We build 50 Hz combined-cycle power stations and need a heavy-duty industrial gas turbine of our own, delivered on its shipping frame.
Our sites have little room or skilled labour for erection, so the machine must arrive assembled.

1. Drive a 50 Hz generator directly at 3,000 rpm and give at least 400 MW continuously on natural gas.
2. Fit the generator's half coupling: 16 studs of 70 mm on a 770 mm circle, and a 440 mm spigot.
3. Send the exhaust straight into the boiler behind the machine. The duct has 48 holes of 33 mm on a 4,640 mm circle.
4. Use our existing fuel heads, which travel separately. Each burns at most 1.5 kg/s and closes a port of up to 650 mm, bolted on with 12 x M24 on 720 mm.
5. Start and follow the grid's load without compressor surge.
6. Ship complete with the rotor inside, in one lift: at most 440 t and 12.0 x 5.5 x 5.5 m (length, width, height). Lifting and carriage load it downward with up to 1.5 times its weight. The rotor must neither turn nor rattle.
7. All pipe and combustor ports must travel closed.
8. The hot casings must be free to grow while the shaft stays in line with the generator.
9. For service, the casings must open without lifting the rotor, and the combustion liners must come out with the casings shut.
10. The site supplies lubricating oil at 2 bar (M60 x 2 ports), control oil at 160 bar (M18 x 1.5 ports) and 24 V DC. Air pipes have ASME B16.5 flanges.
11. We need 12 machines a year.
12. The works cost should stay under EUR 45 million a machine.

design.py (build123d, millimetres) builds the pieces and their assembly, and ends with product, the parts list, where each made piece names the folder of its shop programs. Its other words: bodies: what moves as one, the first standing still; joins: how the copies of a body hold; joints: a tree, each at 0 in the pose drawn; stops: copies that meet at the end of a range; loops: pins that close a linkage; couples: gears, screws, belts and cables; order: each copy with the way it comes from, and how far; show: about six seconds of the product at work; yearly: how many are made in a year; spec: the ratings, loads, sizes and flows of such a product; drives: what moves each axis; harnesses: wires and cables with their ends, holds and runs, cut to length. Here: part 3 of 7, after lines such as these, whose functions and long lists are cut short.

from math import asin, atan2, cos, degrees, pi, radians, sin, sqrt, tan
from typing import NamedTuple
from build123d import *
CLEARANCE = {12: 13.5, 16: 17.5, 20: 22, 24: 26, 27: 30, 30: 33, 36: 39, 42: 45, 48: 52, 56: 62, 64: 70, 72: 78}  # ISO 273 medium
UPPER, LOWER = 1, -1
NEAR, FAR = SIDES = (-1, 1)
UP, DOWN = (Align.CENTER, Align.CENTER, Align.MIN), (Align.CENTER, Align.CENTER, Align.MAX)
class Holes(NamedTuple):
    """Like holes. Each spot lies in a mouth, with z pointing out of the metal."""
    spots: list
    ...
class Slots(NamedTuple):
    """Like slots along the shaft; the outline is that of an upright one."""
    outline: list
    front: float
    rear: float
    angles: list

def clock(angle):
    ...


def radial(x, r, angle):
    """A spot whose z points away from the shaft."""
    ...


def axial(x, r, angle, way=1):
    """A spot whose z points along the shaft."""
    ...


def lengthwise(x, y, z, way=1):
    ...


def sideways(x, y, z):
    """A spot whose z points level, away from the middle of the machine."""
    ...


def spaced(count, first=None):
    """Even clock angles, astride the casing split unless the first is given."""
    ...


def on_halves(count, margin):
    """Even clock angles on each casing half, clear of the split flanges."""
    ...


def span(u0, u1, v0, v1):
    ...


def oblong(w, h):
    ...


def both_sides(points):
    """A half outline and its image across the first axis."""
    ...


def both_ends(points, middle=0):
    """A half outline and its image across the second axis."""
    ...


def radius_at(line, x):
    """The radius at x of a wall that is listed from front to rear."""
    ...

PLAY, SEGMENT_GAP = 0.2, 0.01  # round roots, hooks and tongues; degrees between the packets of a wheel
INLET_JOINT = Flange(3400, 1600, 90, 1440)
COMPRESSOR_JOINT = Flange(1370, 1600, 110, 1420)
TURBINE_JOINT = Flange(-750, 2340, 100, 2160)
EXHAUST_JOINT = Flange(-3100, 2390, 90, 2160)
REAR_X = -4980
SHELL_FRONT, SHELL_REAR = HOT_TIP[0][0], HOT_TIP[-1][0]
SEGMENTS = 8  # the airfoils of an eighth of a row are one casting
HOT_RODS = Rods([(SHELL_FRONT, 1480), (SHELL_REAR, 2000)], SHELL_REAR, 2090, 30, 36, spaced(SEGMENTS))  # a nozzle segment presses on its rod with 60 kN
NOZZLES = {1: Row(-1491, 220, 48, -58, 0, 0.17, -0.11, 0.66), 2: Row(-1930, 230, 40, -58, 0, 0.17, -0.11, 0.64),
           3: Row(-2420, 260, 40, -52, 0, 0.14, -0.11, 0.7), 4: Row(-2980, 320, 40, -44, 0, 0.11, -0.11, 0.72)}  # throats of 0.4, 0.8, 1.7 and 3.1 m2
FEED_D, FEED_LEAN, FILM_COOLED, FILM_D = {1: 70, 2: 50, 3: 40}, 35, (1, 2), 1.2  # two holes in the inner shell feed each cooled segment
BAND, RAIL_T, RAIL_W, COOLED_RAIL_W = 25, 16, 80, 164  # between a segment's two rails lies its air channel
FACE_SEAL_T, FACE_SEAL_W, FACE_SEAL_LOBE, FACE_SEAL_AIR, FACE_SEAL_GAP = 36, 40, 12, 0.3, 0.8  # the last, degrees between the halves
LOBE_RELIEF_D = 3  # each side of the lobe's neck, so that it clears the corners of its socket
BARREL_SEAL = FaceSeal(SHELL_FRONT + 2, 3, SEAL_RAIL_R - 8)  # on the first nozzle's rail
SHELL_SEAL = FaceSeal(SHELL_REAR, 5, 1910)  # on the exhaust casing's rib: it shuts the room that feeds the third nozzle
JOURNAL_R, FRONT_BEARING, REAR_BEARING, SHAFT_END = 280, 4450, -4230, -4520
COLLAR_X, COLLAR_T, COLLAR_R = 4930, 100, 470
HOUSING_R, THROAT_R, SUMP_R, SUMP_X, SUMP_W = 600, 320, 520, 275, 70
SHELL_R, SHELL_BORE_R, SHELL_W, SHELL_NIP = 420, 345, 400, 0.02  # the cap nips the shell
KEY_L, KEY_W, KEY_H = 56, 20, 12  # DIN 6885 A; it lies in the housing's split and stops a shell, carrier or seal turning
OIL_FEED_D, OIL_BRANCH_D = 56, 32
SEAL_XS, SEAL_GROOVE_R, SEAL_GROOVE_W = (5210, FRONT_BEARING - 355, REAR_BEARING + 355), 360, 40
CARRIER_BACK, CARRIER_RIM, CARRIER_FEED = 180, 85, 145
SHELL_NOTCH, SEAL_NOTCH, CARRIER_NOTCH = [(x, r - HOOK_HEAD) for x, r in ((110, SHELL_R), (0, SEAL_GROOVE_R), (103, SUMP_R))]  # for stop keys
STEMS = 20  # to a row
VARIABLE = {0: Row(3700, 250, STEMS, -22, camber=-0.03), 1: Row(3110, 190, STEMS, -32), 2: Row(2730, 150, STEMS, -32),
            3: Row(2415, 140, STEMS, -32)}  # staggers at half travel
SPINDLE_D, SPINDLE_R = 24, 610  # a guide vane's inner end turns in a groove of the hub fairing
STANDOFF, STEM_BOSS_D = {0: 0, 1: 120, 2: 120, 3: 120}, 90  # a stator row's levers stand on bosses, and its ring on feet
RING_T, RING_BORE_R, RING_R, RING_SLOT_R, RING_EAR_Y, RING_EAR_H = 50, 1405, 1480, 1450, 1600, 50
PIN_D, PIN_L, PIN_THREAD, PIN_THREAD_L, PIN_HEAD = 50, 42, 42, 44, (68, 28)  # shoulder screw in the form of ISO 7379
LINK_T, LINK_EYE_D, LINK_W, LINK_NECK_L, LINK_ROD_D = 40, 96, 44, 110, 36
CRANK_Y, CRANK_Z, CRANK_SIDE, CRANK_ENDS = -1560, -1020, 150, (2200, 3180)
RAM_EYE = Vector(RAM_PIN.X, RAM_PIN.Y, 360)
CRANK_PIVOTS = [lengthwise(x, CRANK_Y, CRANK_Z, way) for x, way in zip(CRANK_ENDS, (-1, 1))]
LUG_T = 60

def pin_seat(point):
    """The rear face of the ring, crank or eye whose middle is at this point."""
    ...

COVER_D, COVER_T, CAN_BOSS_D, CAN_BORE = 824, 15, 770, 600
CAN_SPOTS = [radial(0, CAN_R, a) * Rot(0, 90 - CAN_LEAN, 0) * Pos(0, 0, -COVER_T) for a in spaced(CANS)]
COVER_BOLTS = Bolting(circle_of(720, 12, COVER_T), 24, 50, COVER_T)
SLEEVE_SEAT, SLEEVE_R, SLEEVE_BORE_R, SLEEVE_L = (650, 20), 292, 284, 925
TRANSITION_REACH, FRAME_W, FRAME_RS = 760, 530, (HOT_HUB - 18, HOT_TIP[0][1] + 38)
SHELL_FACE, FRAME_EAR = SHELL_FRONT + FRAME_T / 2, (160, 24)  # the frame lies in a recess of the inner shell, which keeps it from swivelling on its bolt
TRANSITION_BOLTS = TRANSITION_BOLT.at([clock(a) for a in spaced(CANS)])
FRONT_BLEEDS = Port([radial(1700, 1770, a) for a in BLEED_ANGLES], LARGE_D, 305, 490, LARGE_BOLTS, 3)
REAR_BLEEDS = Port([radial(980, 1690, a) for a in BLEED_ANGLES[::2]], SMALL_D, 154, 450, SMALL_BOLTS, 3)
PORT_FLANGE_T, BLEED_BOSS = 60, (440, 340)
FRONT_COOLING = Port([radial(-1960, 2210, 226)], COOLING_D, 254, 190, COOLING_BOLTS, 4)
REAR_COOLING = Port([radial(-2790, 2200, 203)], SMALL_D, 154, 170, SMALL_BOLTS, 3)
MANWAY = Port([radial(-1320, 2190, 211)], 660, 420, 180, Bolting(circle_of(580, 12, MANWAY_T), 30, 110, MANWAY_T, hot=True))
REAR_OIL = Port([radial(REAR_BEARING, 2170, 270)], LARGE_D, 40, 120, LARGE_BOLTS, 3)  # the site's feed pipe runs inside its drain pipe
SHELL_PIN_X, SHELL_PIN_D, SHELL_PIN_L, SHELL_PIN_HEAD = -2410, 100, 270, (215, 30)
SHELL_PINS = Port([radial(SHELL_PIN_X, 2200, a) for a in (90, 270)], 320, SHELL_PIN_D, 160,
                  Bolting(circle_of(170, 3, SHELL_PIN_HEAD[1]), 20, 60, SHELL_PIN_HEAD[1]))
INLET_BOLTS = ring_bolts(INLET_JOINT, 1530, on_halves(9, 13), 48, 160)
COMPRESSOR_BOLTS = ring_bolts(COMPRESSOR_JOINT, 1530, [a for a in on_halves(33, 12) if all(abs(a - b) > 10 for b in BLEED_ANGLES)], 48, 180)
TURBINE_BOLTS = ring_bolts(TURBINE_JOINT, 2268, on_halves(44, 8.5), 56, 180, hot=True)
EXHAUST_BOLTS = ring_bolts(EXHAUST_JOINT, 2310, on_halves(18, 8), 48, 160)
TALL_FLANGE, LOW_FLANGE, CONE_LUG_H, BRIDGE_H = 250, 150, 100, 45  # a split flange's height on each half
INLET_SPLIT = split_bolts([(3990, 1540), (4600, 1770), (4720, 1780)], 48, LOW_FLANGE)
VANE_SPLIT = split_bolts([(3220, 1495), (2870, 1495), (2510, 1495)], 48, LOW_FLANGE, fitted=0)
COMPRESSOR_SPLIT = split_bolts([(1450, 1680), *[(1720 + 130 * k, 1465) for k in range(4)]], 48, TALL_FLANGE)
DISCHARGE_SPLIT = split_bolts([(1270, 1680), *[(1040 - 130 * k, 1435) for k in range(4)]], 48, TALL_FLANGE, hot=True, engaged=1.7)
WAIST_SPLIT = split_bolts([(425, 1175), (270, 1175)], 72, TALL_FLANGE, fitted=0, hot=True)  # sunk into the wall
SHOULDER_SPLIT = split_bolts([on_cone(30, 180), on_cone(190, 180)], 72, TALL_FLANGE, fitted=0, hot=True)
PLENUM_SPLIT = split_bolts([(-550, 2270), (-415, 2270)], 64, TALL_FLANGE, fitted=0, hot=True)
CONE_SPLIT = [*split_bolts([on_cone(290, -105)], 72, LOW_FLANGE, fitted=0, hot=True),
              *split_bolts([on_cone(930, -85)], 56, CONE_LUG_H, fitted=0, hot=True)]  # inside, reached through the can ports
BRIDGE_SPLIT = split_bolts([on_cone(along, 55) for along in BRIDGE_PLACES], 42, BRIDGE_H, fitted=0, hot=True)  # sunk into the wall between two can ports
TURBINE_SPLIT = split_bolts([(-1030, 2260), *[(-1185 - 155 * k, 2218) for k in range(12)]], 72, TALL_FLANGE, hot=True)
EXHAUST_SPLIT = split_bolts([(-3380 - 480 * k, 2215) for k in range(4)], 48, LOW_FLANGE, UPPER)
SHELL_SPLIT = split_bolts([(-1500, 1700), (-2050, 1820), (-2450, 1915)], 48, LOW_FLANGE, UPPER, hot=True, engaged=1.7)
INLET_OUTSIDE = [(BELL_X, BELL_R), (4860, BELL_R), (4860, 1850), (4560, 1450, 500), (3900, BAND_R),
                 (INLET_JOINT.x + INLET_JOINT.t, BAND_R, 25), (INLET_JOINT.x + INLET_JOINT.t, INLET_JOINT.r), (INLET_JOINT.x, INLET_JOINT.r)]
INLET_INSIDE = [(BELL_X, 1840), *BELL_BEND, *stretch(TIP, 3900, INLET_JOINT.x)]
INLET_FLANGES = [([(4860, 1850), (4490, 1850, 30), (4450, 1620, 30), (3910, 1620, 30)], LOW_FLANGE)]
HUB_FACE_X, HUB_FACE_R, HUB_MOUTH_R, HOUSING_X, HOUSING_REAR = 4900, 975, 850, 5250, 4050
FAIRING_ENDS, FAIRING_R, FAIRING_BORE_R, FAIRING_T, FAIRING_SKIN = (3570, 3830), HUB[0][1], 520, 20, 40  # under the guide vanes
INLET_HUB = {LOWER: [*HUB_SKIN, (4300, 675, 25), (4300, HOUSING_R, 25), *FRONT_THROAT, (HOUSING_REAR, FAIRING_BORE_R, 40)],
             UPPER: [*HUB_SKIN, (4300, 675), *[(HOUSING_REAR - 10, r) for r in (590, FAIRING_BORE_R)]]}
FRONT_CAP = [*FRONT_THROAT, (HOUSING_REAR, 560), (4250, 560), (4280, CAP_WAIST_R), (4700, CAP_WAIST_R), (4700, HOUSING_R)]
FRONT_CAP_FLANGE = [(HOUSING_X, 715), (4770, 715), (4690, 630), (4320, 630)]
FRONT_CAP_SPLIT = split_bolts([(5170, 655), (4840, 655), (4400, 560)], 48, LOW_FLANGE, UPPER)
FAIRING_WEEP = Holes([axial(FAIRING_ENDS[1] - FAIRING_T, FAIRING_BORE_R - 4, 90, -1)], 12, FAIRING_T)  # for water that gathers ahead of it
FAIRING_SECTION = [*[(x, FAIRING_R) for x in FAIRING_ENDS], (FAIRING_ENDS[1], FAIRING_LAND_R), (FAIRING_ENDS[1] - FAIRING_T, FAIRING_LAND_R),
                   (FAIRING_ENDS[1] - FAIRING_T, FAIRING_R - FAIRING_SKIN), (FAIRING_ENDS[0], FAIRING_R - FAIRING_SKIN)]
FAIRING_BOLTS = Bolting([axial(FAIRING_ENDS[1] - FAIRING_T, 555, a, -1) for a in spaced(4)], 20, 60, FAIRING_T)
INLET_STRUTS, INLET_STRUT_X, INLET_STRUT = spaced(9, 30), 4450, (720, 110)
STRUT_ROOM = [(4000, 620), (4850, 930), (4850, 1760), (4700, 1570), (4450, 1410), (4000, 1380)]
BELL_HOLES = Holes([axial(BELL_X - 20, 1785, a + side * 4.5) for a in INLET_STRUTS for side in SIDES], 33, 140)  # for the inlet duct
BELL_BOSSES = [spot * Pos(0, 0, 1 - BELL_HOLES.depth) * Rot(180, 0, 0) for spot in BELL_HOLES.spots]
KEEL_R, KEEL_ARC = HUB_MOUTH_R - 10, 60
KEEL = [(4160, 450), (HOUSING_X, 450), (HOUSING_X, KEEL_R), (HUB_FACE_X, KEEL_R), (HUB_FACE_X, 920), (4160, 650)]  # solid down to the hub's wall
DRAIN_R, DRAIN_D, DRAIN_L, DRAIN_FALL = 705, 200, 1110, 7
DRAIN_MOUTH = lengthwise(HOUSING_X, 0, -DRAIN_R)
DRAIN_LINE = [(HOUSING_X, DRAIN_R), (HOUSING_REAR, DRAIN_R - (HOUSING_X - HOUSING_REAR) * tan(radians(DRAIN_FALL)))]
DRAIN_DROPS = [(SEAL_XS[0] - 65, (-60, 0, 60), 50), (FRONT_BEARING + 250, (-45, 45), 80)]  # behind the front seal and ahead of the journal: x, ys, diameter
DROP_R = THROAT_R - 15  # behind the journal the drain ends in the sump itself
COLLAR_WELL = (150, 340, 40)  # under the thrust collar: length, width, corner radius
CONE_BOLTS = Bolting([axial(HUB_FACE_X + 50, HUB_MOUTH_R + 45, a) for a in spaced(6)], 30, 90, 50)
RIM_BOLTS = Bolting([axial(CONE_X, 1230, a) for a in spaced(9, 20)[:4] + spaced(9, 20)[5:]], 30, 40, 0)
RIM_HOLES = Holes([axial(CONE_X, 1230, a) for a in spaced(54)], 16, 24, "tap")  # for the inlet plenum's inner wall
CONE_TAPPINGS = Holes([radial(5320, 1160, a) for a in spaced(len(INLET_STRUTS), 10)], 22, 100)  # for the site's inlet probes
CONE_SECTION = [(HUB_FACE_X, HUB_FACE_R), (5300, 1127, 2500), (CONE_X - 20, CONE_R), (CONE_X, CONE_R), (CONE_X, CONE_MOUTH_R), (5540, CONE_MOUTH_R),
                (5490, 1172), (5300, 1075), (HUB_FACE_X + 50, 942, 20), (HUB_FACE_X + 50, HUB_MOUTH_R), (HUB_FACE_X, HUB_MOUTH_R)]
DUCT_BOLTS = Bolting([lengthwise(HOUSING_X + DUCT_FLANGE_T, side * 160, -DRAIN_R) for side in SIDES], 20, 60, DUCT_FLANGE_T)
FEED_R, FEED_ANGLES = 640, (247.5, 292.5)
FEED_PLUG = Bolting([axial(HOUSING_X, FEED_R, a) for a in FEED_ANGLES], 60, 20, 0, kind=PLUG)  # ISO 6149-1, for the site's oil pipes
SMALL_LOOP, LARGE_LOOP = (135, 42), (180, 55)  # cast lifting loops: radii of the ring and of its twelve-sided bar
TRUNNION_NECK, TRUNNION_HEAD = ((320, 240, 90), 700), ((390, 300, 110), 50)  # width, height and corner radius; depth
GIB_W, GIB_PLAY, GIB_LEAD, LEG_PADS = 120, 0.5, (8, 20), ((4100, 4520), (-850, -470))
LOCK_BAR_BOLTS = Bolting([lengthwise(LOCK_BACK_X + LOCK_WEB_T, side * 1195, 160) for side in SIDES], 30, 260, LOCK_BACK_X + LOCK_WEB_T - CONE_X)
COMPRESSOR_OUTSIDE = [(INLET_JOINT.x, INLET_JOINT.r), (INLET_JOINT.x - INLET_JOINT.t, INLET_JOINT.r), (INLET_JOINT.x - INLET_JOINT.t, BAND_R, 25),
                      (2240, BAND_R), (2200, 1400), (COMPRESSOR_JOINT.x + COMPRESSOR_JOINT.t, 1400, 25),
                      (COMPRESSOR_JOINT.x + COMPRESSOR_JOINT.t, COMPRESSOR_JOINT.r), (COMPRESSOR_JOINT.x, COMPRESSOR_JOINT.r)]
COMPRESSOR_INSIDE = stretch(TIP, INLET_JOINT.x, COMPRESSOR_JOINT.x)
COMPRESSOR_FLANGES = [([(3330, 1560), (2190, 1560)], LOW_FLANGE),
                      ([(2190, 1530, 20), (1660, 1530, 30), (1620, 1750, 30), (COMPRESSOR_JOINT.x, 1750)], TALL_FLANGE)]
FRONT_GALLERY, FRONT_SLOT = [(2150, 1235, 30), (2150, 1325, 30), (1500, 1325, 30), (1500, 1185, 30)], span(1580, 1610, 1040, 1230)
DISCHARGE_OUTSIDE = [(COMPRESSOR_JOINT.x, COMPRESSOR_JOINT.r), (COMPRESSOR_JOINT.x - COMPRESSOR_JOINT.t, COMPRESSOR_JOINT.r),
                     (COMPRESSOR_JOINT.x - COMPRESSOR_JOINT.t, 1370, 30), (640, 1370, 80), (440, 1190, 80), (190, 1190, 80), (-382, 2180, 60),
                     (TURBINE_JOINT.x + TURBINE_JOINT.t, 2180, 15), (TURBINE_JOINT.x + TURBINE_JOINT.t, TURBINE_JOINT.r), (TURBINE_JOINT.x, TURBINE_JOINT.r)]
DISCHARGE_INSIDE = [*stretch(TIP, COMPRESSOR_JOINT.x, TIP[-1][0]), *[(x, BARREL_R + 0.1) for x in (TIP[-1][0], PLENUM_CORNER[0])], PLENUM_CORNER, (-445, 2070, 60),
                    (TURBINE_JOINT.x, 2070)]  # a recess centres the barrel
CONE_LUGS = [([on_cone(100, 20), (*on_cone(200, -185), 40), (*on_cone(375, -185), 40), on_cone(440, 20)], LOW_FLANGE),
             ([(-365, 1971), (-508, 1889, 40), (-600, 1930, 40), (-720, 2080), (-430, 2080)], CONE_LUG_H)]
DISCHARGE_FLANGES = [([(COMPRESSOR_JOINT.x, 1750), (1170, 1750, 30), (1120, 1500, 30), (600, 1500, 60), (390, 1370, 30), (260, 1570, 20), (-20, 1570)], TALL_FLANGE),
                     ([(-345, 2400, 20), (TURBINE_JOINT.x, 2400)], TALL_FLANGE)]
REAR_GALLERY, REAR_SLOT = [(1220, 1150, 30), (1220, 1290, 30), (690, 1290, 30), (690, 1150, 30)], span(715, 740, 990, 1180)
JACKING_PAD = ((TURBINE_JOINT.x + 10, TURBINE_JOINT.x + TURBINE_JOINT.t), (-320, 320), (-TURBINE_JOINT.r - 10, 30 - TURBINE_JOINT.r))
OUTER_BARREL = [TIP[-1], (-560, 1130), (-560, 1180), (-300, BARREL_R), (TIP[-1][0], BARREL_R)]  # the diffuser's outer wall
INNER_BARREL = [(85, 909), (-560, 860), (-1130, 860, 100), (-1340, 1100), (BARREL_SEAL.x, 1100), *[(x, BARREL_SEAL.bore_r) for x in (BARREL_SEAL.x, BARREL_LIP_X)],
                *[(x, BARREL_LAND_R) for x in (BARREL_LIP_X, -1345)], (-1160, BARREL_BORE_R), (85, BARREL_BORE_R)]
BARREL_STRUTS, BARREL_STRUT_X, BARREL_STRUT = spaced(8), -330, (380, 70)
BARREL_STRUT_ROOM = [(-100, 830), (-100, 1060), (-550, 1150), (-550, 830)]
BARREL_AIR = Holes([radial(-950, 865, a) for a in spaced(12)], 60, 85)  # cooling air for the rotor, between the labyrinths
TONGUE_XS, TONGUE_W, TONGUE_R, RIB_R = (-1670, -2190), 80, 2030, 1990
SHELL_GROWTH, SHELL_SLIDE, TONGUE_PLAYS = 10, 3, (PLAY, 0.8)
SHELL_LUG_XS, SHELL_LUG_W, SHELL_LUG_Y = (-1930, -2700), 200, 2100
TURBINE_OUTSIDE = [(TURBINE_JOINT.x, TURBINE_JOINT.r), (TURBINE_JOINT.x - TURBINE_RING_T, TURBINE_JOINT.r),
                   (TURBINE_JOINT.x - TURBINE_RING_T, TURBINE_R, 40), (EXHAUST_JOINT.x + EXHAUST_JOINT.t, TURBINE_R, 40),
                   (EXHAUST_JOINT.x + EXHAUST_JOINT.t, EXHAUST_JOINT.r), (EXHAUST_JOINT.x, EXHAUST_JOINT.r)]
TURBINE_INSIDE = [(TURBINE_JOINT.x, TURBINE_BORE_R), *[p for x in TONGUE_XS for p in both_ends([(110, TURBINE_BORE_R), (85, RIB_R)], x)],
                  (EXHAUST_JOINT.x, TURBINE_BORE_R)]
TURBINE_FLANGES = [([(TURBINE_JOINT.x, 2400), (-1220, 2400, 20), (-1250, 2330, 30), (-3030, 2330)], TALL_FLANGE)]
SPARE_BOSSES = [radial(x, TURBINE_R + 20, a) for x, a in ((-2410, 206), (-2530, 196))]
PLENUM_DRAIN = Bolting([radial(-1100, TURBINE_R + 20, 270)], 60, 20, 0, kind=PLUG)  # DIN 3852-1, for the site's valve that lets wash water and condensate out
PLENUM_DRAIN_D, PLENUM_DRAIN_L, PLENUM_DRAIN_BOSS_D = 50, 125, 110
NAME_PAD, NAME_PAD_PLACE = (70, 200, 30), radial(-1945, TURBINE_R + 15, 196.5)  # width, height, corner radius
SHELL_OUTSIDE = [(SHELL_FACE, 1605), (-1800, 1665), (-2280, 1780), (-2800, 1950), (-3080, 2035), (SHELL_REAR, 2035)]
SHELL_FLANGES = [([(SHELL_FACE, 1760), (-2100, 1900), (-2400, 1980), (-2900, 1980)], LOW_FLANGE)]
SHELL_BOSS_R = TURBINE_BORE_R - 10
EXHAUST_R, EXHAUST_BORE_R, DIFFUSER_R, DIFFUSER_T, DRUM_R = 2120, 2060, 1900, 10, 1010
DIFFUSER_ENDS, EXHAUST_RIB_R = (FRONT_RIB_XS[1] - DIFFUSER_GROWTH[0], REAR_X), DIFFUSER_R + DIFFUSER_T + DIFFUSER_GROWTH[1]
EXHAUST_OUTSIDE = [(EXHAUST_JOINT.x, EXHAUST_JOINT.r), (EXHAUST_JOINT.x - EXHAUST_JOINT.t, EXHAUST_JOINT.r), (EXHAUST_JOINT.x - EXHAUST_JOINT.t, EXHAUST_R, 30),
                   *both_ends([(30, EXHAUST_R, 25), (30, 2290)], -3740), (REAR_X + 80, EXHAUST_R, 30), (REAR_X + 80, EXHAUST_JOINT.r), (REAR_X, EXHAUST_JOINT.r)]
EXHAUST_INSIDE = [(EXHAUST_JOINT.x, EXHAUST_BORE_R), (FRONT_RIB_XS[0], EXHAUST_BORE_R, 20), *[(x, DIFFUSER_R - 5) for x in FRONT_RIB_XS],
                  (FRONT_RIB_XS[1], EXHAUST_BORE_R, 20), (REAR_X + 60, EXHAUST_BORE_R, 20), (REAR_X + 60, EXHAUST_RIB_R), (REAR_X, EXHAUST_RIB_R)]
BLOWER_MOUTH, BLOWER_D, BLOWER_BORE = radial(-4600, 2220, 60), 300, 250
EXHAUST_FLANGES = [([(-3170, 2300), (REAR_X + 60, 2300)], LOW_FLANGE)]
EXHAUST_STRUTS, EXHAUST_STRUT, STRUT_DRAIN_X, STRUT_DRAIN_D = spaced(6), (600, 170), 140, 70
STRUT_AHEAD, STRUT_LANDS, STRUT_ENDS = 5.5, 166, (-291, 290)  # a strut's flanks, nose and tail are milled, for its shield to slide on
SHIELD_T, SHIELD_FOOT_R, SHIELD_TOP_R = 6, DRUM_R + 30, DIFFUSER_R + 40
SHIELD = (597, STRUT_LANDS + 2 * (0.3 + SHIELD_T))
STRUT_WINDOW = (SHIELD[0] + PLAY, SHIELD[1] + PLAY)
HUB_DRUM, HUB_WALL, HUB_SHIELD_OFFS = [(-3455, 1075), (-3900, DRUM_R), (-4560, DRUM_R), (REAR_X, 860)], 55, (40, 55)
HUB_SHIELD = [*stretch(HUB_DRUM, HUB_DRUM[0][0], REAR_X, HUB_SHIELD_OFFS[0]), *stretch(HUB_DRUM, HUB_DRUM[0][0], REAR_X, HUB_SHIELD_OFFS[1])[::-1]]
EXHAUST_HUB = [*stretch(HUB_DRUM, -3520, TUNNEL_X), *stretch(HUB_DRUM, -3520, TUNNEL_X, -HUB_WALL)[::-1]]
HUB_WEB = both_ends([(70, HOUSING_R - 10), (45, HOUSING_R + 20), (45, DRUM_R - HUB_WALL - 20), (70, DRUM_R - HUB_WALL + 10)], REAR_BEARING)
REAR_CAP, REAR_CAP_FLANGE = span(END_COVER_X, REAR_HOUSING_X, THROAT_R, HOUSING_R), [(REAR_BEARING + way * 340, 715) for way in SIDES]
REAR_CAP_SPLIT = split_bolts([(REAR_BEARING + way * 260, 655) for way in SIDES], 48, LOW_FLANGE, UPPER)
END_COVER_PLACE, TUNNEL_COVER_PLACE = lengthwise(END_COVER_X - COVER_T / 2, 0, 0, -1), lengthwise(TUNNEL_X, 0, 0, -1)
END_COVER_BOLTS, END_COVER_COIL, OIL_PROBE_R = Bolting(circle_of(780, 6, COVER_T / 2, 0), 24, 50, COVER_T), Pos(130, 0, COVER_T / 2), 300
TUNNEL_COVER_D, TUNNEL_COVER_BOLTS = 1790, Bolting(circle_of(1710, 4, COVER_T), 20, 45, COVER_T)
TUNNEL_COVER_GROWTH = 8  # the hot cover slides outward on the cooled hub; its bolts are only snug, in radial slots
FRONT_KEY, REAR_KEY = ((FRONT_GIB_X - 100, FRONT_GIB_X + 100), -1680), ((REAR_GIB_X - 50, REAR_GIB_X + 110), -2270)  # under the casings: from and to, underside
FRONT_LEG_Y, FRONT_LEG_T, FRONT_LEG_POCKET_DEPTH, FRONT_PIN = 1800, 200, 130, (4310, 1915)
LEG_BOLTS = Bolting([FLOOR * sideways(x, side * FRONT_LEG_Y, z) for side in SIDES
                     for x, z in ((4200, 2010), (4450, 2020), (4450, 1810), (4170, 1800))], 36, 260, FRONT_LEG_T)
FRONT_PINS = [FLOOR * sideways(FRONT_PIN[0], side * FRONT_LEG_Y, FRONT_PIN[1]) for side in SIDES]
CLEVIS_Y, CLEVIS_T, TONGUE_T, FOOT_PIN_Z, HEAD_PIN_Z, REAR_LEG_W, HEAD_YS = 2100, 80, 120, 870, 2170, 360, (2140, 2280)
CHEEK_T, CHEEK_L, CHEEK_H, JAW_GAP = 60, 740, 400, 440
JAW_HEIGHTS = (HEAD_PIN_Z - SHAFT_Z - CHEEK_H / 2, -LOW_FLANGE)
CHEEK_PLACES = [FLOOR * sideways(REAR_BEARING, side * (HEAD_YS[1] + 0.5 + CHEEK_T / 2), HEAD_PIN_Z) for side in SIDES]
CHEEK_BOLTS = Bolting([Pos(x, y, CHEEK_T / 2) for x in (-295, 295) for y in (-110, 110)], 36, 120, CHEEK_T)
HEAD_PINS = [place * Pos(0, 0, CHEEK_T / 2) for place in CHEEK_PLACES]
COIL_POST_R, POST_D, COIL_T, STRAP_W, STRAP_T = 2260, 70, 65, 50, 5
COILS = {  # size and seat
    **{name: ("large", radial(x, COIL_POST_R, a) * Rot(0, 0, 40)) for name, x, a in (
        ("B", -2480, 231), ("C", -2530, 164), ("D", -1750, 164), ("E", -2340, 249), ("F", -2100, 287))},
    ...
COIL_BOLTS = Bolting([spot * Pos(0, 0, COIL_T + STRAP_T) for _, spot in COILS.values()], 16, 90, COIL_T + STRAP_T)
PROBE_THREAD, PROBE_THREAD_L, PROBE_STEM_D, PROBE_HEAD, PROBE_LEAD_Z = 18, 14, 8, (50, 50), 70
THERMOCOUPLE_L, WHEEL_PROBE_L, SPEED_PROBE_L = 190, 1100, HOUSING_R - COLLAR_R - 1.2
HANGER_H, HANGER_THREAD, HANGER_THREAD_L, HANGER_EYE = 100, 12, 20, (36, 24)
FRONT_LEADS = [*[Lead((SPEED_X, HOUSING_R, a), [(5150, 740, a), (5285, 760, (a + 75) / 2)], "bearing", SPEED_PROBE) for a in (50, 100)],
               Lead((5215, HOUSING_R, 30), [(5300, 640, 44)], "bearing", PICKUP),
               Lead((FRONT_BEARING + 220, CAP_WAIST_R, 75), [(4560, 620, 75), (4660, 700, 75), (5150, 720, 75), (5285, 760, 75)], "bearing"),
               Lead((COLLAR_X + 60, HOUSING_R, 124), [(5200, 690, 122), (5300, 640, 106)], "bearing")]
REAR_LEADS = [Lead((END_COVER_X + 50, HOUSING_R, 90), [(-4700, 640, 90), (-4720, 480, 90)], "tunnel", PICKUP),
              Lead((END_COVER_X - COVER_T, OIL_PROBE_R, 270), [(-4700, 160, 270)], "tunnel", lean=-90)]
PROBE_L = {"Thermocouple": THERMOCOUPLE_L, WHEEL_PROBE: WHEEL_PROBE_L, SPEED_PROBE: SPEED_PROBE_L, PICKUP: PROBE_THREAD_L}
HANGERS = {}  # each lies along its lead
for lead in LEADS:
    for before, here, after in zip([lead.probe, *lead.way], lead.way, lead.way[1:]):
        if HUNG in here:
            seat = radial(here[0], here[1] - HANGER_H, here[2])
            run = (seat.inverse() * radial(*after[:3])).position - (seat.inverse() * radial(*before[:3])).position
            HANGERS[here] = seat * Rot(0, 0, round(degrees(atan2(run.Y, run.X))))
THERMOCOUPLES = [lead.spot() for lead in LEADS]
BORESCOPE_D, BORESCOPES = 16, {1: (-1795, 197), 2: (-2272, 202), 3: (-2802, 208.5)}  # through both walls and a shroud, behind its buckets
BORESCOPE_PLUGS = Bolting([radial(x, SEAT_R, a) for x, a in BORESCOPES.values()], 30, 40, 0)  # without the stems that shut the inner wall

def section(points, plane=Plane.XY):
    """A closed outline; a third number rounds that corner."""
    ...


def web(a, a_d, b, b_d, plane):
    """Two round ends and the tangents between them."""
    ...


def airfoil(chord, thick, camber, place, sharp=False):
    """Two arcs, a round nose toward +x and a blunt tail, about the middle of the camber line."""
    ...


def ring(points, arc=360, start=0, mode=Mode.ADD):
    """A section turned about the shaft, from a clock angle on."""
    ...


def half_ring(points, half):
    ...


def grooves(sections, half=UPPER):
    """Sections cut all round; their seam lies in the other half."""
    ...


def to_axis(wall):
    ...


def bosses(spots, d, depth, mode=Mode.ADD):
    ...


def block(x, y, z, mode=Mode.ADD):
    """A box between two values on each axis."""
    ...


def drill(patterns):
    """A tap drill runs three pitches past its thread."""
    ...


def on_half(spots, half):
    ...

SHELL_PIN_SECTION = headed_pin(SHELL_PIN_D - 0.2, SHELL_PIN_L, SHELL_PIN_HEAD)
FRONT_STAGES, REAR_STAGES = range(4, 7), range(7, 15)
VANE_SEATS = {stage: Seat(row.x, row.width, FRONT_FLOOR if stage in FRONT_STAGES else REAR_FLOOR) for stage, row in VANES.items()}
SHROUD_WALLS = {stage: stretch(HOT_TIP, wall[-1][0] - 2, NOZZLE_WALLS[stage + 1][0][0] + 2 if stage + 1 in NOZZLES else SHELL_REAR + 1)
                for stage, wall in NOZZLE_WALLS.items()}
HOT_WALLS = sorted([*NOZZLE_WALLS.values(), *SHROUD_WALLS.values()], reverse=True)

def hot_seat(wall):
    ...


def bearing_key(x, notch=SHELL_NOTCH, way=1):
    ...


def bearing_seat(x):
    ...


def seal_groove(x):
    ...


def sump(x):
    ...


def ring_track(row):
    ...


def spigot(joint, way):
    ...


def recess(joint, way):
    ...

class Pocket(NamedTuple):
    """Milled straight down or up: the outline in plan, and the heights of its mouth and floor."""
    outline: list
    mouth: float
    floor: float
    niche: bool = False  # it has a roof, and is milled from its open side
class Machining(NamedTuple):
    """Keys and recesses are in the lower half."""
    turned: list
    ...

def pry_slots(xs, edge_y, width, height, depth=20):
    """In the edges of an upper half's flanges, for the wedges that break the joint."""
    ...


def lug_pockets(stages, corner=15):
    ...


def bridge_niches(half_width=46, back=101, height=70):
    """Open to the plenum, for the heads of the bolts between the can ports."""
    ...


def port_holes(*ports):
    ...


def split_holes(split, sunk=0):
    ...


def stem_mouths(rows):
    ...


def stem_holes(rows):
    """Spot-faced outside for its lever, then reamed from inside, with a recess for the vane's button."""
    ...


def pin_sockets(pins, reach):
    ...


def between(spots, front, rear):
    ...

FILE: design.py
def probe_wells(spots, length):
    seats = Holes(spots, PROBE_THREAD, PROBE_THREAD_L + 5, "tap")
    return seats.drilled_on(PROBE_STEM_D + 4, length + 1) if length > PROBE_THREAD_L else [seats]


def cap_wells(leads):
    return [holes for lead in leads for holes in probe_wells([lead.spot()], PROBE_L[lead.name])]


def shell_feeds(stage):
    """Air for a nozzle comes in over the second vane from each end of a segment; that for a shroud leans in from ahead of the tongue."""
    row, lean_x = NOZZLES[stage], hot_seat(SHROUD_WALLS[stage]).x + 40
    off = 180 / SEGMENTS - 1.5 * 360 / row.count
    angles, top = [a + side * off for a in spaced(SEGMENTS) for side in SIDES], round(radius_at(SHELL_OUTSIDE, row.x)) + 20
    floor = radius_at(HOT_RODS.floor, lean_x)
    reach = round((radius_at(SHELL_OUTSIDE, lean_x + 60) - floor) / cos(radians(FEED_LEAN))) + 15
    leaning = [radial(lean_x, floor, a) * Rot(0, FEED_LEAN, 0) * Pos(0, 0, reach) for a in angles if stage in FILM_COOLED]
    return [Holes([radial(row.x, top, a) for a in angles], FEED_D[stage], 170), Holes(leaning, 40, reach + 20)]


def instrument_holes(*joints):
    return [*probe_wells(between(THERMOCOUPLES, *joints), THERMOCOUPLE_L), Holes(between(HANGERS.values(), *joints), HANGER_THREAD, HANGER_THREAD_L + 4, "tap"),
            COIL_BOLTS._replace(spots=between(COIL_BOLTS.spots, *joints)).tapped()]


THRUST_ROOM = span(COLLAR_X - CARRIER_BACK, COLLAR_X + CARRIER_BACK, THROAT_R - 20, SUMP_R)
FRONT_BORES = [bearing_seat(FRONT_BEARING), sump(FRONT_BEARING - SUMP_X), THRUST_ROOM, *map(seal_groove, SEAL_XS[:2])]
REAR_BORES = [bearing_seat(REAR_BEARING), *[sump(REAR_BEARING + way * SUMP_X) for way in SIDES], seal_groove(SEAL_XS[2])]
BELL_CUTS = Machining(
    [ring_track(0)], [INLET_BOLTS.clear(), *split_holes(INLET_SPLIT), CONE_BOLTS.tapped(), *stem_holes([0]), FAIRING_BOLTS.tapped(), BELL_HOLES])
INLET_CUTS = {UPPER: BELL_CUTS, LOWER: Machining(
    BELL_CUTS.turned + FRONT_BORES,
    [*BELL_CUTS.holes, *split_holes(FRONT_CAP_SPLIT), LEG_BOLTS.tapped(), DUCT_BOLTS.tapped(), pin_sockets(FRONT_PINS, FRONT_LEG_T),
     Holes([DRAIN_MOUTH * Rot(0, DRAIN_FALL, 0) * Pos(0, 0, 15)], DRAIN_D, DRAIN_L, "bore"),
     *[Holes([Pos(x, y, -DROP_R) for y in ys], d, round(radius_at(DRAIN_LINE, x)) - DROP_R) for x, ys, d in DRAIN_DROPS],
     *FEED_PLUG.tapped().drilled_on(OIL_FEED_D, HOUSING_X - FRONT_BEARING + 20),  # oil feed, to the grooves round the shell and both thrust carriers
     *[Holes([radial(x, r - 2, a) * Rot(180, 0, 0) for a in FEED_ANGLES], OIL_BRANCH_D, FEED_R - r + 2)
       for x, r in ((FRONT_BEARING, SHELL_R), *[(COLLAR_X + way * CARRIER_FEED, SUMP_R) for way in SIDES])]],
    [bearing_key(FRONT_BEARING), *[bearing_key(x, SEAL_NOTCH) for x in SEAL_XS[:2]], *[bearing_key(COLLAR_X, CARRIER_NOTCH, way) for way in SIDES]],
    [recess(INLET_JOINT, 1)])}
FRONT_CAP_CUTS = Machining(FRONT_BORES, [*split_holes(FRONT_CAP_SPLIT), *cap_wells(FRONT_LEADS),
                                         COIL_BOLTS._replace(spots=[s for s in COIL_BOLTS.spots if s.position.X > HOUSING_X]).tapped()])
COMPRESSOR_CUTS = Machining(
    [FRONT_SLOT, *map(ring_track, (1, 2, 3)), *[VANE_SEATS[s].groove() for s in FRONT_STAGES]],
    [INLET_BOLTS.tapped(INLET_JOINT.t), COMPRESSOR_BOLTS.clear(), *split_holes(VANE_SPLIT + COMPRESSOR_SPLIT),
     *instrument_holes(INLET_JOINT, COMPRESSOR_JOINT), *port_holes(FRONT_BLEEDS), *stem_holes([1, 2, 3]), Holes([pin_seat(RAM_EYE)], PIN_THREAD, LUG_T, "tap", through=True),
     Holes([p * Pos(0, 0, LUG_T + 0.5) for p in CRANK_PIVOTS], PIN_D, LUG_T, "bore", (80, LUG_T - LINK_T))],
    recesses=[recess(COMPRESSOR_JOINT, 1)], pockets=pry_slots((1785, 1915, 2045), 1530, 60, 16) + lug_pockets(FRONT_STAGES))
DISCHARGE_CUTS = Machining(
    [REAR_SLOT, *[VANE_SEATS[s].groove() for s in REAR_STAGES]],
    [COMPRESSOR_BOLTS.tapped(), TURBINE_BOLTS.clear(), *split_holes(DISCHARGE_SPLIT + SHOULDER_SPLIT + PLENUM_SPLIT + CONE_SPLIT),
     *port_holes(REAR_BLEEDS), Holes(CAN_SPOTS, CAN_BORE, 480, "bore", SLEEVE_SEAT), COVER_BOLTS.at(CAN_SPOTS).tapped(),
     *split_holes(WAIST_SPLIT, 420), *[holes for bolting in BRIDGE_SPLIT for holes in (bolting.from_joint(), bolting.tapped())], *instrument_holes(COMPRESSOR_JOINT, TURBINE_JOINT)],
    pockets=pry_slots([1270], 1750, 100, 40) + bridge_niches() + lug_pockets(REAR_STAGES))
BARREL_CUTS = Machining([BARREL_SEAL.groove()], [BARREL_AIR, BARREL_SEAL.socket()])
TURBINE_CUTS = Machining(
    [span(x - TONGUE_W / 2 - play, x + TONGUE_W / 2 + play, RIB_R - 20, TONGUE_R + SHELL_GROWTH) for x, play in zip(TONGUE_XS, TONGUE_PLAYS)],
    [TURBINE_BOLTS.tapped(), EXHAUST_BOLTS.clear(), *split_holes(TURBINE_SPLIT), *instrument_holes(TURBINE_JOINT, EXHAUST_JOINT),
     *port_holes(FRONT_COOLING, REAR_COOLING, MANWAY, SHELL_PINS), *BORESCOPE_PLUGS.tapped().drilled_on(BORESCOPE_D, 190),
     *PLENUM_DRAIN.tapped().drilled_on(PLENUM_DRAIN_D, PLENUM_DRAIN_L)],
    recesses=[recess(TURBINE_JOINT, -1)],
    pockets=[Pocket([(x + u, side * y, 15) for u, y in both_ends([(SHELL_LUG_W / 2 + 20, y) for y in (RIB_R, SHELL_LUG_Y + SHELL_GROWTH)])], 0, LOW_FLANGE + 2 * PLAY)
             for x in SHELL_LUG_XS for side in SIDES])
SHELL_CUTS = Machining(
    [*[hot_seat(wall).groove() for wall in HOT_WALLS], SHELL_SEAL.groove()],
    [*split_holes(SHELL_SPLIT), TRANSITION_BOLTS.tapped(), SHELL_SEAL.socket(),
     Holes([radial(x, round(radius_at(SHELL_OUTSIDE, x)) + 5, a) for x, a in BORESCOPES.values()], BORESCOPE_D, 260),
     *[holes for stage in FEED_D for holes in shell_feeds(stage)]],
    pockets=[Pocket([(SHELL_PIN_X + u, v, 30) for u, v in oblong(SHELL_PIN_D + 2 * SHELL_SLIDE, SHELL_PIN_D)], half * SHELL_BOSS_R, half * (SHELL_BOSS_R - 120))
             for half in (LOWER, UPPER)],
    rod_holes=HOT_RODS.holes())
REAR_TRUNNIONS = [sideways(-3520, side * 2470, -340) for side in SIDES]
REAR_TRUNNION_D, REAR_TRUNNION_L, REAR_TRUNNION_FREE = 420, 500, 190  # behind the sling's groove each is as thick as its head, and joins the split flange
EXHAUST_CUTS = Machining(
    [],
    [EXHAUST_BOLTS.tapped(EXHAUST_JOINT.t), *split_holes(EXHAUST_SPLIT), CHEEK_BOLTS.at(CHEEK_PLACES).tapped(), *port_holes(REAR_OIL),
     pin_sockets(HEAD_PINS, CHEEK_T + HEAD_YS[1] - HEAD_YS[0] + 1), Holes(REAR_TRUNNIONS, 140, 200, "bore"),
     FEED_PLUG._replace(spots=REAR_OIL.spots).tapped(),  # ISO 6149-1, for the feed pipe; the drains lean in to the bore of the drain pipe
     Holes([radial(REAR_BEARING + way * STRUT_DRAIN_X, EXHAUST_BORE_R, 270) * Rot(0, -16 * way, 0) * Pos(0, 0, 130) for way in SIDES], STRUT_DRAIN_D, 145, "bore"),
     Holes([BLOWER_MOUTH], BLOWER_BORE, 180, "bore"), Holes([radial(REAR_BEARING, EXHAUST_R, 90)], 40, 65),
     Holes([axial(REAR_X, 2320, a, -1) for a in on_halves(24, 6)], 33, 80)],  # for the exhaust duct
    recesses=[recess(EXHAUST_JOINT, -1)])
DRUM_CUTS = Machining([], [TUNNEL_COVER_BOLTS.at([TUNNEL_COVER_PLACE]).tapped(), Holes([radial(-4480, DRUM_R, a) for a in spaced(12)], 80, HUB_WALL + 10),
                           Holes([radial(REAR_BEARING, DRUM_R, 90)], 40, HUB_WALL + 10)])

HUB_CUTS = {UPPER: DRUM_CUTS, LOWER: Machining(
    REAR_BORES,
    [*DRUM_CUTS.holes, *split_holes(REAR_CAP_SPLIT), END_COVER_BOLTS.at([END_COVER_PLACE]).tapped(),
     Holes([radial(REAR_BEARING, DRUM_R, 270)], 40, DRUM_R - SHELL_R + 5, "bore"),
     Holes([radial(REAR_BEARING + way * STRUT_DRAIN_X, DRUM_R, 270) * Rot(0, -14 * way, 0) * Pos(0, 0, 15) for way in SIDES], 60, 550, "bore")],
    [bearing_key(REAR_BEARING), bearing_key(SEAL_XS[2], SEAL_NOTCH)])}
REAR_CAP_CUTS = Machining(REAR_BORES, [*split_holes(REAR_CAP_SPLIT), END_COVER_BOLTS.at([END_COVER_PLACE]).tapped(), *cap_wells(REAR_LEADS[:1])])
STOP_KEYS = INLET_CUTS[LOWER].keys + HUB_CUTS[LOWER].keys


def casing_body(outside, flanges, half):
    """The solid half drum with its split flanges."""
    half_ring(to_axis(outside), half)
    for plan, height in flanges:
        extrude(section(both_sides(plan)), half * height)


def port_bosses(half, *ports):
    for port in ports:
        spots = on_half(port.spots, half)
        necked = port.depth > port.d
        bosses(spots, port.d, PORT_FLANGE_T if necked else port.depth)
        if necked:
            bosses(spots, port.bore + 90, port.depth)


def instrument_posts(half, *joints):
    seats = [*THERMOCOUPLES, *HANGERS.values(), *BORESCOPE_PLUGS.spots, *[spot for _, spot in COILS.values()]]
    bosses(on_half(between(seats, *joints), half), POST_D, 300)


def lifting_loops(x, r, half, angles, size=SMALL_LOOP, turn=0):
    ring_r, bar_r = size
    with BuildPart(mode=Mode.PRIVATE) as loop:
        with BuildSketch():
            with Locations((0, ring_r)):
                RegularPolygon(bar_r, 12, major_radius=False, rotation=15)
        revolve(axis=Axis.X)
    with Locations(*[radial(x, r, a * half) * Rot(0, 0, turn) for a in angles]):
        add(loop.part)


def strut(x, size, room):
    """An upright strut of lens section that fills the room between two walls."""
    with BuildPart() as piece:
        extrude(airfoil(*size, 0, Pos(x, 0, 0)), max(p[1] for p in room) + 10)
        ring(room, 180, mode=Mode.INTERSECT)
    return piece.part


def struts(piece, angles, half):
    with Locations(*[clock(a) for a in angles if sin(radians(a)) * half > 0]):
        add(piece)


def machined(casting, cuts, half):
    with BuildPart() as piece:
        add(casting)
        grooves(cuts.sections(half), half)
        drill([holes.within(half) for holes in cuts.holes + cuts.rod_holes])
        for outline, mouth, floor, _ in (pocket for pocket in cuts.pockets if pocket.floor * half > 0):
            extrude(section(outline, Plane.XY.offset((mouth + floor) / 2)), abs(mouth - floor) / 2, both=True, mode=Mode.SUBTRACT)
        if half == LOWER and cuts.keys:
            with BuildSketch():
                with Locations(*cuts.keys):
                    SlotOverall(KEY_L + 0.1, KEY_W + 0.1, rotation=90)
            extrude(amount=-KEY_H, mode=Mode.SUBTRACT)
    return piece.part


def cap_flanges(plan, half):
    """On both sides of a bearing housing."""
    for side in SIDES:
        outline = [*plan, *[(plan[k][0], SHELL_R) for k in (-1, 0)]]
        extrude(section([(x, side * y) for x, y in outline]), LOW_FLANGE, dir=(0, 0, half))


def cap_casting(points, flange):
    with BuildPart() as casting:
        half_ring(points, UPPER)
        cap_flanges(flange, UPPER)
    return casting.part


def collar_well():
    with BuildPart() as well:
        with BuildSketch(Plane(Pos(COLLAR_X, 0, 0))):
            RectangleRounded(*COLLAR_WELL)
        extrude(amount=-round(radius_at(DRAIN_LINE, COLLAR_X)))
    return well.part


def inlet_casting(half):
    vane = strut(INLET_STRUT_X, INLET_STRUT, STRUT_ROOM)
    with BuildPart() as casting:
        casing_body(INLET_OUTSIDE, INLET_FLANGES, half)
        if half == LOWER:
            pad_y = FRONT_LEG_Y - FRONT_LEG_T
            block(LEG_PADS[0], (-pad_y, pad_y), LEG_PADS[1])
            block(FRONT_KEY[0], (-GIB_W / 2, GIB_W / 2), (FRONT_KEY[1], -1300))
            trunnions = [sideways(4300, side * 2000, -225) for side in SIDES]
            for outline, depth in (TRUNNION_NECK, TRUNNION_HEAD):
                with BuildSketch(*map(Plane, trunnions)):
                    RectangleRounded(*outline)
                extrude(amount=-depth)
        else:
            lifting_loops(4570, 1650, half, (19, 161), LARGE_LOOP, 90)
        bosses(on_half(BELL_BOSSES, half), POST_D, POST_D)
        grooves([to_axis(INLET_INSIDE)], half)
        half_ring(INLET_HUB[half], half)
        struts(vane, INLET_STRUTS, half)
        if half == LOWER:
            cap_flanges(FRONT_CAP_FLANGE, half)
            ring(KEEL, KEEL_ARC, 270 - KEEL_ARC / 2)
            add(collar_well(), mode=Mode.SUBTRACT)
    return casting.part


def compressor_casting(half):
    with BuildPart() as casting:
        casing_body(COMPRESSOR_OUTSIDE, COMPRESSOR_FLANGES, half)
        port_bosses(half, FRONT_BLEEDS)
        bosses(on_half(stem_mouths([1, 2, 3]), half), STEM_BOSS_D, STANDOFF[1] + 10)
        instrument_posts(half, INLET_JOINT, COMPRESSOR_JOINT)
        if half == LOWER:
            half_ring(spigot(INLET_JOINT, 1), half)
            for x in (CRANK_ENDS[0] - 0.5 - LUG_T, CRANK_ENDS[1] + 0.5):  # bearings of the crank beam
                extrude(web((-1000, -700), 420, (CRANK_Y, CRANK_Z), 150, Plane.YZ.offset(x)), LUG_T)
            lifting_loops(1420, 1610, half, (67, 113))
        else:  # the lug that the cylinder hangs from
            extrude(web((-1250, RAM_EYE.Z + 90), 280, (RAM_EYE.Y, RAM_EYE.Z), 120, Plane.YZ.offset(RAM_EYE.X - RING_T / 2)), LUG_T)
            lifting_loops(2050, 1500, half, (90,))
        grooves([to_axis(COMPRESSOR_INSIDE), FRONT_GALLERY], half)
    return casting.part


def discharge_casting(half):
    with BuildPart() as casting:
        casing_body(DISCHARGE_OUTSIDE, DISCHARGE_FLANGES, half)
        port_bosses(half, REAR_BLEEDS)
        bosses([spot * Pos(0, 0, -PORT_FLANGE_T) for spot in on_half(REAR_BLEEDS.spots, half)], *BLEED_BOSS)
        instrument_posts(half, COMPRESSOR_JOINT, TURBINE_JOINT)
        bosses(on_half(CAN_SPOTS, half), CAN_BOSS_D, 380)
        split(bisect_by=Plane.XY, keep=Keep.TOP if half == UPPER else Keep.BOTTOM)
        lifting_loops(1305, 1640, half, (34, 146), LARGE_LOOP)
        if half == LOWER:
            half_ring(spigot(COMPRESSOR_JOINT, 1), half)
            half_ring(spigot(TURBINE_JOINT, -1), half)
            lifting_loops(660, 1480, half, (90,))
            block(*JACKING_PAD)
        grooves([to_axis(DISCHARGE_INSIDE), REAR_GALLERY], half)
        for lug, height in CONE_LUGS:
            for side in SIDES:
                extrude(section([(x, side * y, *r) for x, y, *r in lug]), height, dir=(0, 0, half))
    return casting.part


def barrel_casting():
    """Half of the compressor's diffuser: its struts carry the barrel round the rotor's mid section."""
    vane = strut(BARREL_STRUT_X, BARREL_STRUT, BARREL_STRUT_ROOM)
    with BuildPart() as barrel:
        half_ring(OUTER_BARREL, UPPER)
        struts(vane, BARREL_STRUTS, UPPER)
        half_ring(INNER_BARREL, UPPER)
    return barrel.part


def turbine_casting(half):
    with BuildPart() as casting:
        casing_body(TURBINE_OUTSIDE, TURBINE_FLANGES, half)
        if half == LOWER:
            half_ring(spigot(EXHAUST_JOINT, -1), half)
            bosses(SPARE_BOSSES, POST_D, POST_D)
            bosses(PLENUM_DRAIN.spots, PLENUM_DRAIN_BOSS_D, POST_D)
            with BuildSketch(Plane(NAME_PAD_PLACE)):
                RectangleRounded(*NAME_PAD)
            extrude(amount=-POST_D)
        port_bosses(half, FRONT_COOLING, REAR_COOLING, MANWAY, SHELL_PINS)
        instrument_posts(half, TURBINE_JOINT, EXHAUST_JOINT)
        lifting_loops(-2720, 2230, half, (101,))
        lifting_loops(*((-895, 2420) if half == LOWER else (-1150, 2230)), half, (79,))
        grooves([to_axis(TURBINE_INSIDE)], half)
    return casting.part


SHELL_INSIDE = [*[(x, FRAME_RS[1] + 0.5) for x in (SHELL_FACE, SHELL_FRONT)],
                *dict.fromkeys((x + over, r + BAND + 2) for wall in HOT_WALLS for (x, r), over in zip(wall, (1, -1)))]
TONGUES = [both_ends([(TONGUE_W / 2, round(radius_at(SHELL_OUTSIDE, x)) - 30), (TONGUE_W / 2, TONGUE_R - 10), (TONGUE_W / 2 - 4, TONGUE_R)], x) for x in TONGUE_XS]


def shell_casting(half):
    with BuildPart() as casting:
        casing_body(SHELL_OUTSIDE, SHELL_FLANGES, half)
        for tongue in TONGUES:
            half_ring(tongue, half)
        bosses([radial(SHELL_PIN_X, SHELL_BOSS_R, 90 * half)], 200, 300)
        for x in SHELL_LUG_XS if half == UPPER else ():
            block((x - SHELL_LUG_W / 2, x + SHELL_LUG_W / 2), (-SHELL_LUG_Y, SHELL_LUG_Y), (0, LOW_FLANGE))
        grooves([to_axis(SHELL_INSIDE)], half)
    return casting.part


def exhaust_casting(half):
    with BuildPart() as casting:
        casing_body(EXHAUST_OUTSIDE, EXHAUST_FLANGES, half)
        port_bosses(half, REAR_OIL)
        if half == LOWER:
            block((REAR_BEARING - CHEEK_L / 2, REAR_BEARING + CHEEK_L / 2), (0.5 - HEAD_YS[0], HEAD_YS[0] - 0.5), JAW_HEIGHTS)
            for way in SIDES:  # the jaws on each side of a leg's head
                block((REAR_BEARING + way * JAW_GAP / 2, REAR_BEARING + way * CHEEK_L / 2), (-HEAD_YS[1] - 0.5, HEAD_YS[1] + 0.5), JAW_HEIGHTS)
            block(REAR_KEY[0], (-GIB_W / 2, GIB_W / 2), (REAR_KEY[1], -EXHAUST_BORE_R))
            bosses(REAR_TRUNNIONS, 280, REAR_TRUNNION_L)
            bosses(REAR_TRUNNIONS, REAR_TRUNNION_D, 50)
            bosses([spot * Pos(0, 0, -REAR_TRUNNION_FREE) for spot in REAR_TRUNNIONS], REAR_TRUNNION_D, REAR_TRUNNION_L - REAR_TRUNNION_FREE)
        else:
            lifting_loops(-4050, 2200, half, (60, 120))
            bosses([BLOWER_MOUTH], BLOWER_D, 150)
        grooves([to_axis(EXHAUST_INSIDE)], half)
    return casting.part


def hub_casting(half):
    with BuildPart() as casting:
        half_ring(EXHAUST_HUB, half)
        if half == LOWER:  # the bearing's housing, its web, and the spoke that carries the oil
            half_ring(HUB_WEB, half)
            half_ring(REAR_CAP, half)
            cap_flanges(REAR_CAP_FLANGE, half)
            extrude(section(both_ends([(340, -500), (220, 30 - DRUM_R)], REAR_BEARING), Plane.XZ), 65, both=True)
    return casting.part


def make_inlet_casing(half):
    return machined(inlet_casting(half), INLET_CUTS[half], half)


def make_compressor_casing(half):
    return machined(compressor_casting(half), COMPRESSOR_CUTS, half)


def make_discharge_casing(half):
    return machined(discharge_casting(half), DISCHARGE_CUTS, half)


def make_turbine_casing(half):
    return machined(turbine_casting(half), TURBINE_CUTS, half)


def make_inner_shell(half):
    return machined(shell_casting(half), SHELL_CUTS, half)


def make_exhaust_casing(half):
    return machined(exhaust_casting(half), EXHAUST_CUTS, half)


def make_exhaust_hub(half):
    return machined(hub_casting(half), HUB_CUTS[half], half)


def make_inner_barrel():
    return machined(barrel_casting(), BARREL_CUTS, UPPER)


def make_face_seal(seal, stock=0):
    (rear, inner), _, (front, outer), _ = seal.section()
    with BuildPart() as piece:
        segment(span(rear - stock, front + stock, inner - 2 * stock, outer), 2, gap=FACE_SEAL_GAP)
        bosses([lengthwise(front + stock, 0, outer + FACE_SEAL_LOBE / 4)], FACE_SEAL_LOBE, FACE_SEAL_T + 2 * stock)
        necks = [lengthwise(front + stock, side * (FACE_SEAL_LOBE - 1) / 2, outer + LOBE_RELIEF_D / 2 - PLAY) for side in SIDES]
        bosses(necks, LOBE_RELIEF_D, FACE_SEAL_T + 2 * stock, Mode.SUBTRACT)
        if not stock:
            grooves(seal.slits())
    return piece.part


def make_front_bearing_cap():
    return machined(cap_casting(FRONT_CAP, FRONT_CAP_FLANGE), FRONT_CAP_CUTS, UPPER)


def make_rear_bearing_cap():
    return machined(cap_casting(REAR_CAP, REAR_CAP_FLANGE), REAR_CAP_CUTS, UPPER)


CONE_HOLES = [CONE_BOLTS.clear(), RIM_BOLTS.tapped(), RIM_HOLES, LOCK_BAR_BOLTS.tapped(), CONE_TAPPINGS]


def make_inlet_cone():
    with BuildPart() as cone:
        ring(CONE_SECTION)
        drill(CONE_HOLES)
    return cone.part


SPINDLE_GROOVES = Slots(span(-SPINDLE_D / 2 - PLAY, SPINDLE_D / 2 + PLAY, SPINDLE_R - 1, FAIRING_R + 5), FAIRING_ENDS[1], VARIABLE[0].x - SPINDLE_D / 2 - PLAY, spaced(STEMS)[:STEMS // 2])


def make_hub_fairing():
    with BuildPart() as fairing:
        half_ring(FAIRING_SECTION, UPPER)
        roots(SPINDLE_GROOVES, Mode.SUBTRACT)
        drill([FAIRING_BOLTS.clear().within(UPPER), FAIRING_WEEP])
    return fairing.part


def strut_casting(stock=0):
    """Cored for the oil feed and two drains, which the bottom strut carries."""
    with BuildPart() as piece:
        add(strut(STRUT_AHEAD, EXHAUST_STRUT, span(-400, 400, DRUM_R - stock, EXHAUST_BORE_R + stock)))
        top = EXHAUST_BORE_R + 20
        drill([Holes([Pos(0, 0, top)], 40, top), Holes([Pos(way * STRUT_DRAIN_X, 0, top) for way in SIDES], STRUT_DRAIN_D, top)])
    return piece.part


def make_exhaust_strut():
    with BuildPart() as piece:
        add(strut_casting())
        block(STRUT_ENDS, (-STRUT_LANDS / 2, STRUT_LANDS / 2), (0, EXHAUST_R), Mode.INTERSECT)
    return piece.part


def make_strut_shield():
    """It keeps the exhaust gas off a strut. Welded to the diffuser and the hub's shield, it slides on the strut and holds them central."""
    with BuildPart() as shield:
        with BuildSketch(Plane.XY.offset(SHIELD_TOP_R)):
            SlotOverall(*SHIELD)
            SlotOverall(*[size - 2 * SHIELD_T for size in SHIELD], mode=Mode.SUBTRACT)
        extrude(amount=SHIELD_FOOT_R - SHIELD_TOP_R)
    return shield.part


def windowed_half(points, r):
    """Half of a wall of the exhaust, which the struts' shields pass at this radius."""
    with BuildPart() as liner:
        half_ring(points, UPPER)
        with BuildSketch(*[Plane(radial(REAR_BEARING, r, a)) for a in EXHAUST_STRUTS if a < 180]):
            SlotOverall(*STRUT_WINDOW)
        extrude(amount=3 * DIFFUSER_T, both=True, mode=Mode.SUBTRACT)
    return liner.part


def make_diffuser_half():
    return windowed_half(span(*DIFFUSER_ENDS, DIFFUSER_R, DIFFUSER_R + DIFFUSER_T), DIFFUSER_R)


def make_hub_shield():
    return windowed_half(HUB_SHIELD, DRUM_R + HUB_SHIELD_OFFS[0])


def make_shell_pin():
    with BuildPart() as pin:
        revolve(section(SHELL_PIN_SECTION, Plane.XZ), Axis.Z)
        drill([SHELL_PINS.bolts.clear()])
    return pin.part


def make_blank(d, bolts):
    with BuildPart() as cover:
        Cylinder(d / 2, COVER_T, align=UP)
        drill([bolts.clear()])
    return cover.part


def make_tunnel_cover():
    with BuildPart() as cover:
        Cylinder(TUNNEL_COVER_D / 2, COVER_T, align=UP)
        with BuildSketch(*[Plane(spot * Pos(-TUNNEL_COVER_GROWTH / 2, 0, 0)) for spot in TUNNEL_COVER_BOLTS.spots]):
            SlotCenterToCenter(TUNNEL_COVER_GROWTH, CLEARANCE[TUNNEL_COVER_BOLTS.size])
        extrude(amount=-COVER_T, mode=Mode.SUBTRACT)
    return cover.part
